# Heating adapter block for 96 deep well plates

**Who needs it, and why**
Laboratories warm and shake samples in deep well plates on a thermoshaker. Its flat table does not touch the wells, so samples warm slowly and unevenly. Users need a block that brings the table's heat to every well and can be swapped when they change plate model.

**What it must fit**
- Plate: polypropylene, ANSI/SLAS 1 and 4, up to 0.2 kg full. 8 × 12 round wells at 9 mm pitch, 8.2 mm across, ball-ended, standing free over their lowest 15 mm.
- Plate skirt: 127.76 × 85.48 mm outside, at least 119.5 × 77.5 mm inside. It ends 1 to 3.5 mm below the well tips.
- Skirt ribs: inside the long sides only, 18 and 45 mm each side of the middle, 1 mm thick, facing tips 71 mm apart. They end level with the skirt.
- Thermoshaker: flat 60 W table with two M3 threads 118.5 mm apart on its long centreline. It comes with M3 × 8 countersunk screws (ISO 14581) and a plate clamp.

**Targets**
- Surround at least the lowest 9 mm of every well.
- Block alone warms from 25 to 37 °C within 5 minutes.
- Plate goes on and off vertically, by hand or robot, with under 5 N beyond its weight.
- Block and full plate within the shaker's 0.5 kg limit.
- Withstands 3,000 rpm on a 2 mm diameter orbit.
- Nothing projects beyond the plate's footprint.
- Use at 4 to 100 °C; wiped with 70% ethanol; autoclaved at 121 °C.

**Business**
- 500 a year.
- Works cost under €80; tooling under €2,000 per plate model.
- We are a small laboratory equipment firm with machining, sheet metal and assembly. Suppliers offer castings, mouldings, extrusions, printed parts and surface finishing.

The designer's answer:

## What the plate and the shaker leave open

The plate fixes the well pattern, and the shaker fixes the two screws. The free choices are how to surround the wells, how high to hold them, and how to reach the screws under a skirt that hangs lower than the wells.

The block may weigh 0.3 kg: the shaker's 0.5 kg less a 0.2 kg plate. At 3,000 rpm the orbit radius is 1 mm, so the side load on the fixing is 0.5 × 0.001 × 314² = 49 N. The plate's share, which the block must pass on from the wells, is 0.2 × 0.001 × 314² = 20 N.

## One solid block with blind sockets

Each well gets its own round, blind socket in a single block. A bored plate on a separate base would be easier to drill, but the heat would have to cross a second joint. After boring, only about 30 cm² of metal is left between the wells, against 83 cm² under the block. For the same air film, that joint would resist heat nearly three times as much as the joint to the table. It would also add a piece and its fixings.

Copper conducts better, but the same shape would weigh about 0.9 kg. Aluminium 6061-T6 brings it to 276 g and still conducts well. At the full 60 W, the drop through the 7.5 mm floor is 60 × 0.0075 / (167 × 0.0083) = 0.3 K.

## Sockets between wells 9 mm apart

The socket bore is 8.4 mm, which leaves 0.1 mm of air round an 8.2 mm well and a web of 0.6 mm between neighbours. A wider bore would ease loading, but it would thicken the air film and thin the web.

The socket ends in a ball seat of 4.2 mm radius. The wells stop there, and a swab can reach the whole surface. Total depth is 11 mm, 2 mm more than the brief asks. Each further millimetre of socket depth, with the floor unchanged, would add about 8 g.

The mouth flares by 0.15 mm a side over 0.5 mm, leaving a 0.3 mm land between sockets. A flare of 0.3 mm a side would leave no land at all. The small flare is enough because the ball ends of the wells find the mouths themselves.

For the webs, I take a harsh case: one column of eight wells carries the plate's whole 20 N at the rim, 2.5 N each. Treating a 3 mm wide strip of web as a cantilever 6.8 mm high gives 2.5 × 6.8 / (3 × 0.6² / 6) = 94 MPa. The alloy yields at about 275 MPa cold and only a little lower at 100 °C. The real web is also held by thicker pillars on both sides.

## Holding the skirt off the table

A 2 mm floor would save about 120 g, but the skirt can reach 3.5 mm below the well tips. It would meet the table before the wells were seated.

The height is therefore a stack: 3.5 mm of lug, 0.5 mm of clearance, 3.5 mm of skirt drop and 11 mm of socket, 18.5 mm in all. The well tips sit 7.5 mm above the table. The lowest skirt ends 4 mm above it, 0.5 mm clear of the lugs.

## Reaching the screws under the skirt

The screws are 118.5 mm apart. A full-height body that enclosed them would be about 125 mm long and could not enter a 119.5 mm skirt. The body therefore stops at 112 mm, and a low lug at each end reaches out beneath the skirt. The length over the lugs is 125 mm, inside the plate's 127.76 mm.

Each lug is 6.5 mm wide with a round nose. Its hole is 3.2 mm, countersunk at 90° to 5.6 mm, below a recess 5.8 mm across and 0.5 mm deep. The recess puts the screw head 0.15 mm below the lug's top, so the skirt clears that too. The recess passes the end wall with 0.35 mm to spare, and the same 0.35 mm is left round the nose.

A screw tightened to 0.6 N m pulls with about 0.6 / (0.2 × 0.003) = 1,000 N. With friction of 0.15, two screws hold 300 N against the 49 N of shaking. The countersinks also centre the block.

## Letting the ribs pass

The facing ribs are 71 mm apart, but the outer rows of sockets already span 71.4 mm. A body narrow enough to pass between the ribs would cut into those sockets. The body is 74 mm wide instead, with a 1.3 mm wall outside the sockets and 1.75 mm of clearance to the skirt on each side.

Four slots in each long side take the ribs. They lie 18 and 45 mm each side of the middle, between socket columns, where there is metal to spare. Each is 2 mm wide and 2 mm deep, which leaves 0.5 mm beside and behind a centred rib. They run 15.5 mm down from the top, so the lowest rib ends 1 mm above the slot's end. The wells, not the ribs, stop the plate.

## Milling from flat bar

The tooling limit decides the process. A casting die costs many times €2,000, and every plate model would need its own. Casting alloys also generally conduct less well and anodise less cleanly than 6061. Milling from sawn flat bar needs only a program and simple work-holding.

The process shapes the details:
- The lugs blend into the end walls with 3.25 mm radii, which a 6 mm end mill can follow. The step above each lug stays square.
- The sockets are drilled, then finished with a ball cutter. The thick floor leaves room for the drill point, and the thin webs call for a light last cut.
- The slots have round lower ends, as a small end mill leaves them.
- The underside is one flat face. It is skimmed last, lightly clamped, after the slots are cut and the block is tumbled, so that earlier work does not spoil its flatness.

The tumbling chips must be larger than the sockets, or they lodge in them. The block is then clear anodised all over, with no masking. About 10 µm of oxide adds only 0.00001 / (1 × 0.0083) = 0.0012 K/W under the block.

## Bought parts and fitting

The block needs no bought parts, since the screws come with the shaker. At the factory, the sockets and base are inspected and a reference plate is tried. The user wipes the table and the underside, lays the block over the threads, starts both screws and tightens them in turn. The plate is then lowered straight on.

## Check against the brief

- **Fit to plate and shaker:** the body, lugs, slots and screw holes fit the stated sizes. The sockets are to be tested with each plate model, since 0.1 mm round a well leaves little for errors in the plate's pitch. ANSI/SLAS 4 lets a well stand 0.35 mm from its true position, so even a plate within the standard may not enter. The buyer must name plate models with closer wells, or the bore must change. A plate whose skirt is less than 112 mm long inside will not go on.
- **Lowest 9 mm of each well surrounded:** met, 11 mm.
- **25 to 37 °C in 5 minutes:** to be tested. The block needs 0.276 × 900 × 12 = 3.0 kJ, or 50 s at 60 W, but the table's own heat and the losses come on top.
- **Under 5 N to load and lift:** to be tested at room temperature, where I expect about 2 N of friction; not met for a plate at 100 °C. Polypropylene grows about five times as much as aluminium, so the corner wells, 58.7 mm from the centre, use up their 0.1 mm gap after about 18 °C of warming or cooling (58.7 × 0.000094 × 18 = 0.1 mm). At 100 °C, 80 °C above the room, they need 58.7 × 0.000094 × 80 = 0.44 mm, so the plate grips; one at 4 °C may grip too. Sockets with that much room would be 8.2 + 2 × 0.44 = 9.1 mm across, more than the pitch. Before release, the buyer must agree that every hot or chilled plate comes back to room temperature before a hand or robot lifts it, or the sockets must be worked out afresh. The model still has the 8.4 mm sockets, without the room that a plate at 100 °C needs.
- **0.5 kg with a full plate:** met, 0.476 kg. The thick floor uses much of the allowance.
- **3,000 rpm:** to be tested. By the working above the webs do not yield under shaking alone and the block does not slip, but that does not cover fatigue of the webs or loosening of the screws over long running. The 94 MPa is barely under the alloy's fatigue strength of about 97 MPa, so the webs' true load, including the push of a hot plate's wells, must be worked out before release. The plate's skirt also hangs 4 to 6.5 mm above the table, and it isn't shown that the shaker's clamp holds a plate at that height; that needs checking on the shaker, and a clamp that doesn't must be altered.
- **Within the plate's footprint:** met, 125 × 74 mm against 127.76 × 85.48 mm.
- **Temperature and cleaning:** the alloy suits the range and ethanol; repeated autoclaving of the anodising is to be tested. Bleach and strong alkali must be kept off. Blind sockets hold liquid, so the block dries upside down.
- **€80 works cost and €2,000 tooling:** not costed. One piece, standard bar, no die and no masking all serve them, but machining time, finishing and work-holding must be priced for 500 a year before release.

One more trade-off is tool access. The screw axis is only 3.25 mm from the end wall, so the user needs a long, slim T10 bit; a short ¼ inch bit does not fit.

design.py (build123d, millimetres) builds the pieces and their assembly, and ends with product, the parts list, where each made piece names the folder of its shop programs. Its other words: order: each copy with the way it comes from, and how far; stands: false if it is held, hung or bolted down; mounted: what a wall, door or bench holds; part_of: the larger machine; carries: the load of its use; yearly: how many are made in a year; spec: the ratings, loads, sizes and flows of such a product.

FILE: design.py
"""Heating adapter block: carries heat from a thermoshaker's table into a 96 deep well plate."""
from build123d import *


# Body: edges are drawn sharp; the mill breaks the outlines by 0.2
LENGTH, WIDTH, HEIGHT = 112, 74, 18.5
CORNER_R = 2.5

# Lugs for the table's two countersunk screws, one at each end
LUG_W, LUG_H = 6.5, 3.5
LUG_R = BLEND_R = LUG_W / 2
SCREW_X = LENGTH / 2 + BLEND_R
# ISO 14581 M3 x 8 (head 5.5, its cone 6.3 at the top face), turned with a long T10 bit of 4 to 6 across
SCREW_LENGTH, SCREW_PITCH, HEAD_CONE_D = 8, 0.5, 6.3
SCREW_HOLE_D = 3.2  # ISO 273 fine
RECESS_D, RECESS_DEPTH = 5.8, 0.5  # sinks the head below the top of the lug
SINK_D, SINK_ANGLE = 5.6, 90  # at the floor of the recess

# The plate: ANSI/SLAS 1 (SBS) footprint, round wells of 8.2 with ball ends, ribs on the long sides only,
# and a skirt of 119.5 x 77.5 or more inside (122.5 x 80.5 above the flange, walls to 1.5)
SKIRT_DROP = 3.5  # skirt and ribs end 1 to 3.5 below the tips of the wells
SKIRT_GAP = 0.5  # the least by which a seated plate hangs clear above lugs and screws

# Sockets for the wells: ANSI/SLAS 4, 96 positions
COLUMNS, ROWS, PITCH = 12, 8, 9
SOCKET_D = 8.4
SOCKET_DEPTH = HEIGHT - LUG_H - SKIRT_GAP - SKIRT_DROP  # to the bottom of the ball seat, the plate's only stop

# Slots for the ribs in the plate's skirt, each between two columns
SLOT_X = [n * PITCH for n in (-5, -2, 2, 5)]
SLOT_W, SLOT_DEPTH, SLOT_LENGTH = 2, 2, 15.5

# The wells' ball ends centre the plate; sockets and slots have a lead-in whose flare leaves the webs a land of 0.3
LEAD_IN, FLARE = 0.5, 0.15


def socket():
    """The room of one socket, with its mouth at the origin: lead-in, bore and ball seat."""
    r = SOCKET_D / 2
    seat_top, seat_bottom = (r, r - SOCKET_DEPTH), (0, -SOCKET_DEPTH)
    with BuildPart(mode=Mode.PRIVATE) as room:
        with BuildSketch(Plane.XZ):
            with BuildLine():
                Polyline(seat_bottom, (0, 0), (r + FLARE, 0), (r, -LEAD_IN), seat_top)
                RadiusArc(seat_top, seat_bottom, r)
            make_face()
        revolve(axis=Axis.Z)
    return room.part


def make_adapter_block():
    with BuildPart() as block:
        # Body; its underside is the flat contact face
        with BuildSketch():
            RectangleRounded(LENGTH, WIDTH, CORNER_R)
        extrude(amount=HEIGHT)

        # Round-nosed lugs, blended into the end walls, with recessed countersunk holes
        root_width = 2 * (LUG_R + BLEND_R)
        with BuildSketch():
            Rectangle(2 * SCREW_X, root_width)
            with GridLocations(2 * SCREW_X, root_width, 2, 2):
                Circle(BLEND_R, mode=Mode.SUBTRACT)
            SlotCenterToCenter(2 * SCREW_X, LUG_W)
        extrude(amount=LUG_H)
        with Locations([(x, 0, LUG_H - RECESS_DEPTH) for x in (-SCREW_X, SCREW_X)]):
            Cylinder(RECESS_D / 2, RECESS_DEPTH, align=(Align.CENTER, Align.CENTER, Align.MIN), mode=Mode.SUBTRACT)
            CounterSinkHole(SCREW_HOLE_D / 2, SINK_D / 2, LUG_H, SINK_ANGLE)

        # Sockets
        room = socket()
        with Locations((0, 0, HEIGHT)), GridLocations(PITCH, PITCH, COLUMNS, ROWS):
            add(room, mode=Mode.SUBTRACT)

        # Rib slots in both long sides, flared at the top and round below
        flank, mouth = SLOT_W / 2, SLOT_W / 2 + FLARE
        for side in (Plane.XZ, Plane.XZ.rotated((0, 0, 180))):
            with BuildSketch(side.offset(WIDTH / 2)):
                with Locations([(x, HEIGHT) for x in SLOT_X]):
                    SlotOverall(2 * SLOT_LENGTH, SLOT_W, rotation=90)
                    Polygon((-mouth, 0), (-flank, -LEAD_IN), (flank, -LEAD_IN), (mouth, 0), align=None)
            extrude(amount=-SLOT_DEPTH, mode=Mode.SUBTRACT)
    return block.part


if __name__ == "__main__":
    assembly = Compound(children=[
        Location((0, 0, 0)) * make_adapter_block(),  # Adapter block-1
    ])

BLOCK = "Adapter block-1"
HEAD_TOP = LUG_H - RECESS_DEPTH + (HEAD_CONE_D - SINK_D) / 2  # of a seated screw, above the table
SCREW_TURN = round((SCREW_LENGTH - HEAD_TOP) / SCREW_PITCH * 360)
product = {
    "name": "Heating adapter block for a 96 deep well plate",
    "yearly": 500,
    "part_of": "laboratory thermoshaker",
    "pieces": {
        "Adapter block": {"folder": "adapter_block", "material": "aluminium 6061-T6", "finish": "anodised aluminium"},
    },
    "order": [{"put": [BLOCK]}],
    "stands": False,  # in use it is screwed to the shaker's table
    "mounted": [BLOCK],
    "carries": [{"on": [BLOCK], "newtons": 7}],  # a full plate and the push that seats it, borne by the ball seats
    "spec": {
        "size": [2 * (SCREW_X + LUG_R), WIDTH, HEIGHT],
        "grams": 276,
        "mates": [[BLOCK, "pitch 9"]],
        "wetted": [],  # the sample stays in the plate
        "meets": ["water", "ethanol", "autoclave"],
        "range_c": [4, 121],  # to 100 in use, 121 in the autoclave
        # 0.5 kg at 3000 rpm on a 2 mm orbit; all sockets share it, here it acts at one point
        "loads": [{"on": BLOCK, "newtons": 49, "way": [0, 1, 0], "at": [0, 0, HEIGHT]}],
        "acts": [
            {"act": "tighten a fixing screw", "mate": "M3 countersunk screw", "from": 0, "to": SCREW_TURN,
             "hold": BLOCK, "by": ["thread in the table", "screw head on the countersink"],
             "curve": [[0, 5], [SCREW_TURN - 30, 20], [SCREW_TURN, 600]], "source": "usual torque for M3"},
            {"act": "plate in nest", "mate": "96 deep well plate", "from": SOCKET_DEPTH, "to": 0,
             "hold": BLOCK, "by": ["wells rubbing in their sockets", "stop on the ball seats"],
             "curve": [[SOCKET_DEPTH, -2], [SOCKET_DEPTH - SOCKET_D / 2, -1.5], [0.5, 0], [0, 5]], "source": "estimated: 2 N of weight, up to 2 N of friction"},
            {"act": "lift plate off", "mate": "96 deep well plate", "from": 0, "to": 25,
             "hold": BLOCK, "by": ["weight of the full plate", "wells rubbing in their sockets"],
             "curve": [[0, 0], [0.5, 4], [SOCKET_DEPTH - SOCKET_D / 2, 2.5], [SOCKET_DEPTH, 2], [25, 2]], "source": "estimated: 2 N of weight, up to 2 N of friction"},
            {"act": "undo a fixing screw", "mate": "M3 countersunk screw", "from": SCREW_TURN, "to": 0,
             "hold": BLOCK, "by": ["screw head on the countersink", "thread in the table"],
             "curve": [[SCREW_TURN, 480], [SCREW_TURN - 30, 20], [0, 5]], "source": "estimated: 0.8 of the tightening torque"},
            {"act": "lift", "mate": "thermoshaker table", "from": 0, "to": 30,
             "grip": BLOCK, "at": [0, -WIDTH / 2, HEIGHT / 2], "by": ["weight"],
             "curve": [[0, 0], [0.5, 2.7], [30, 2.7]], "source": "worked"},
        ],
    },
}
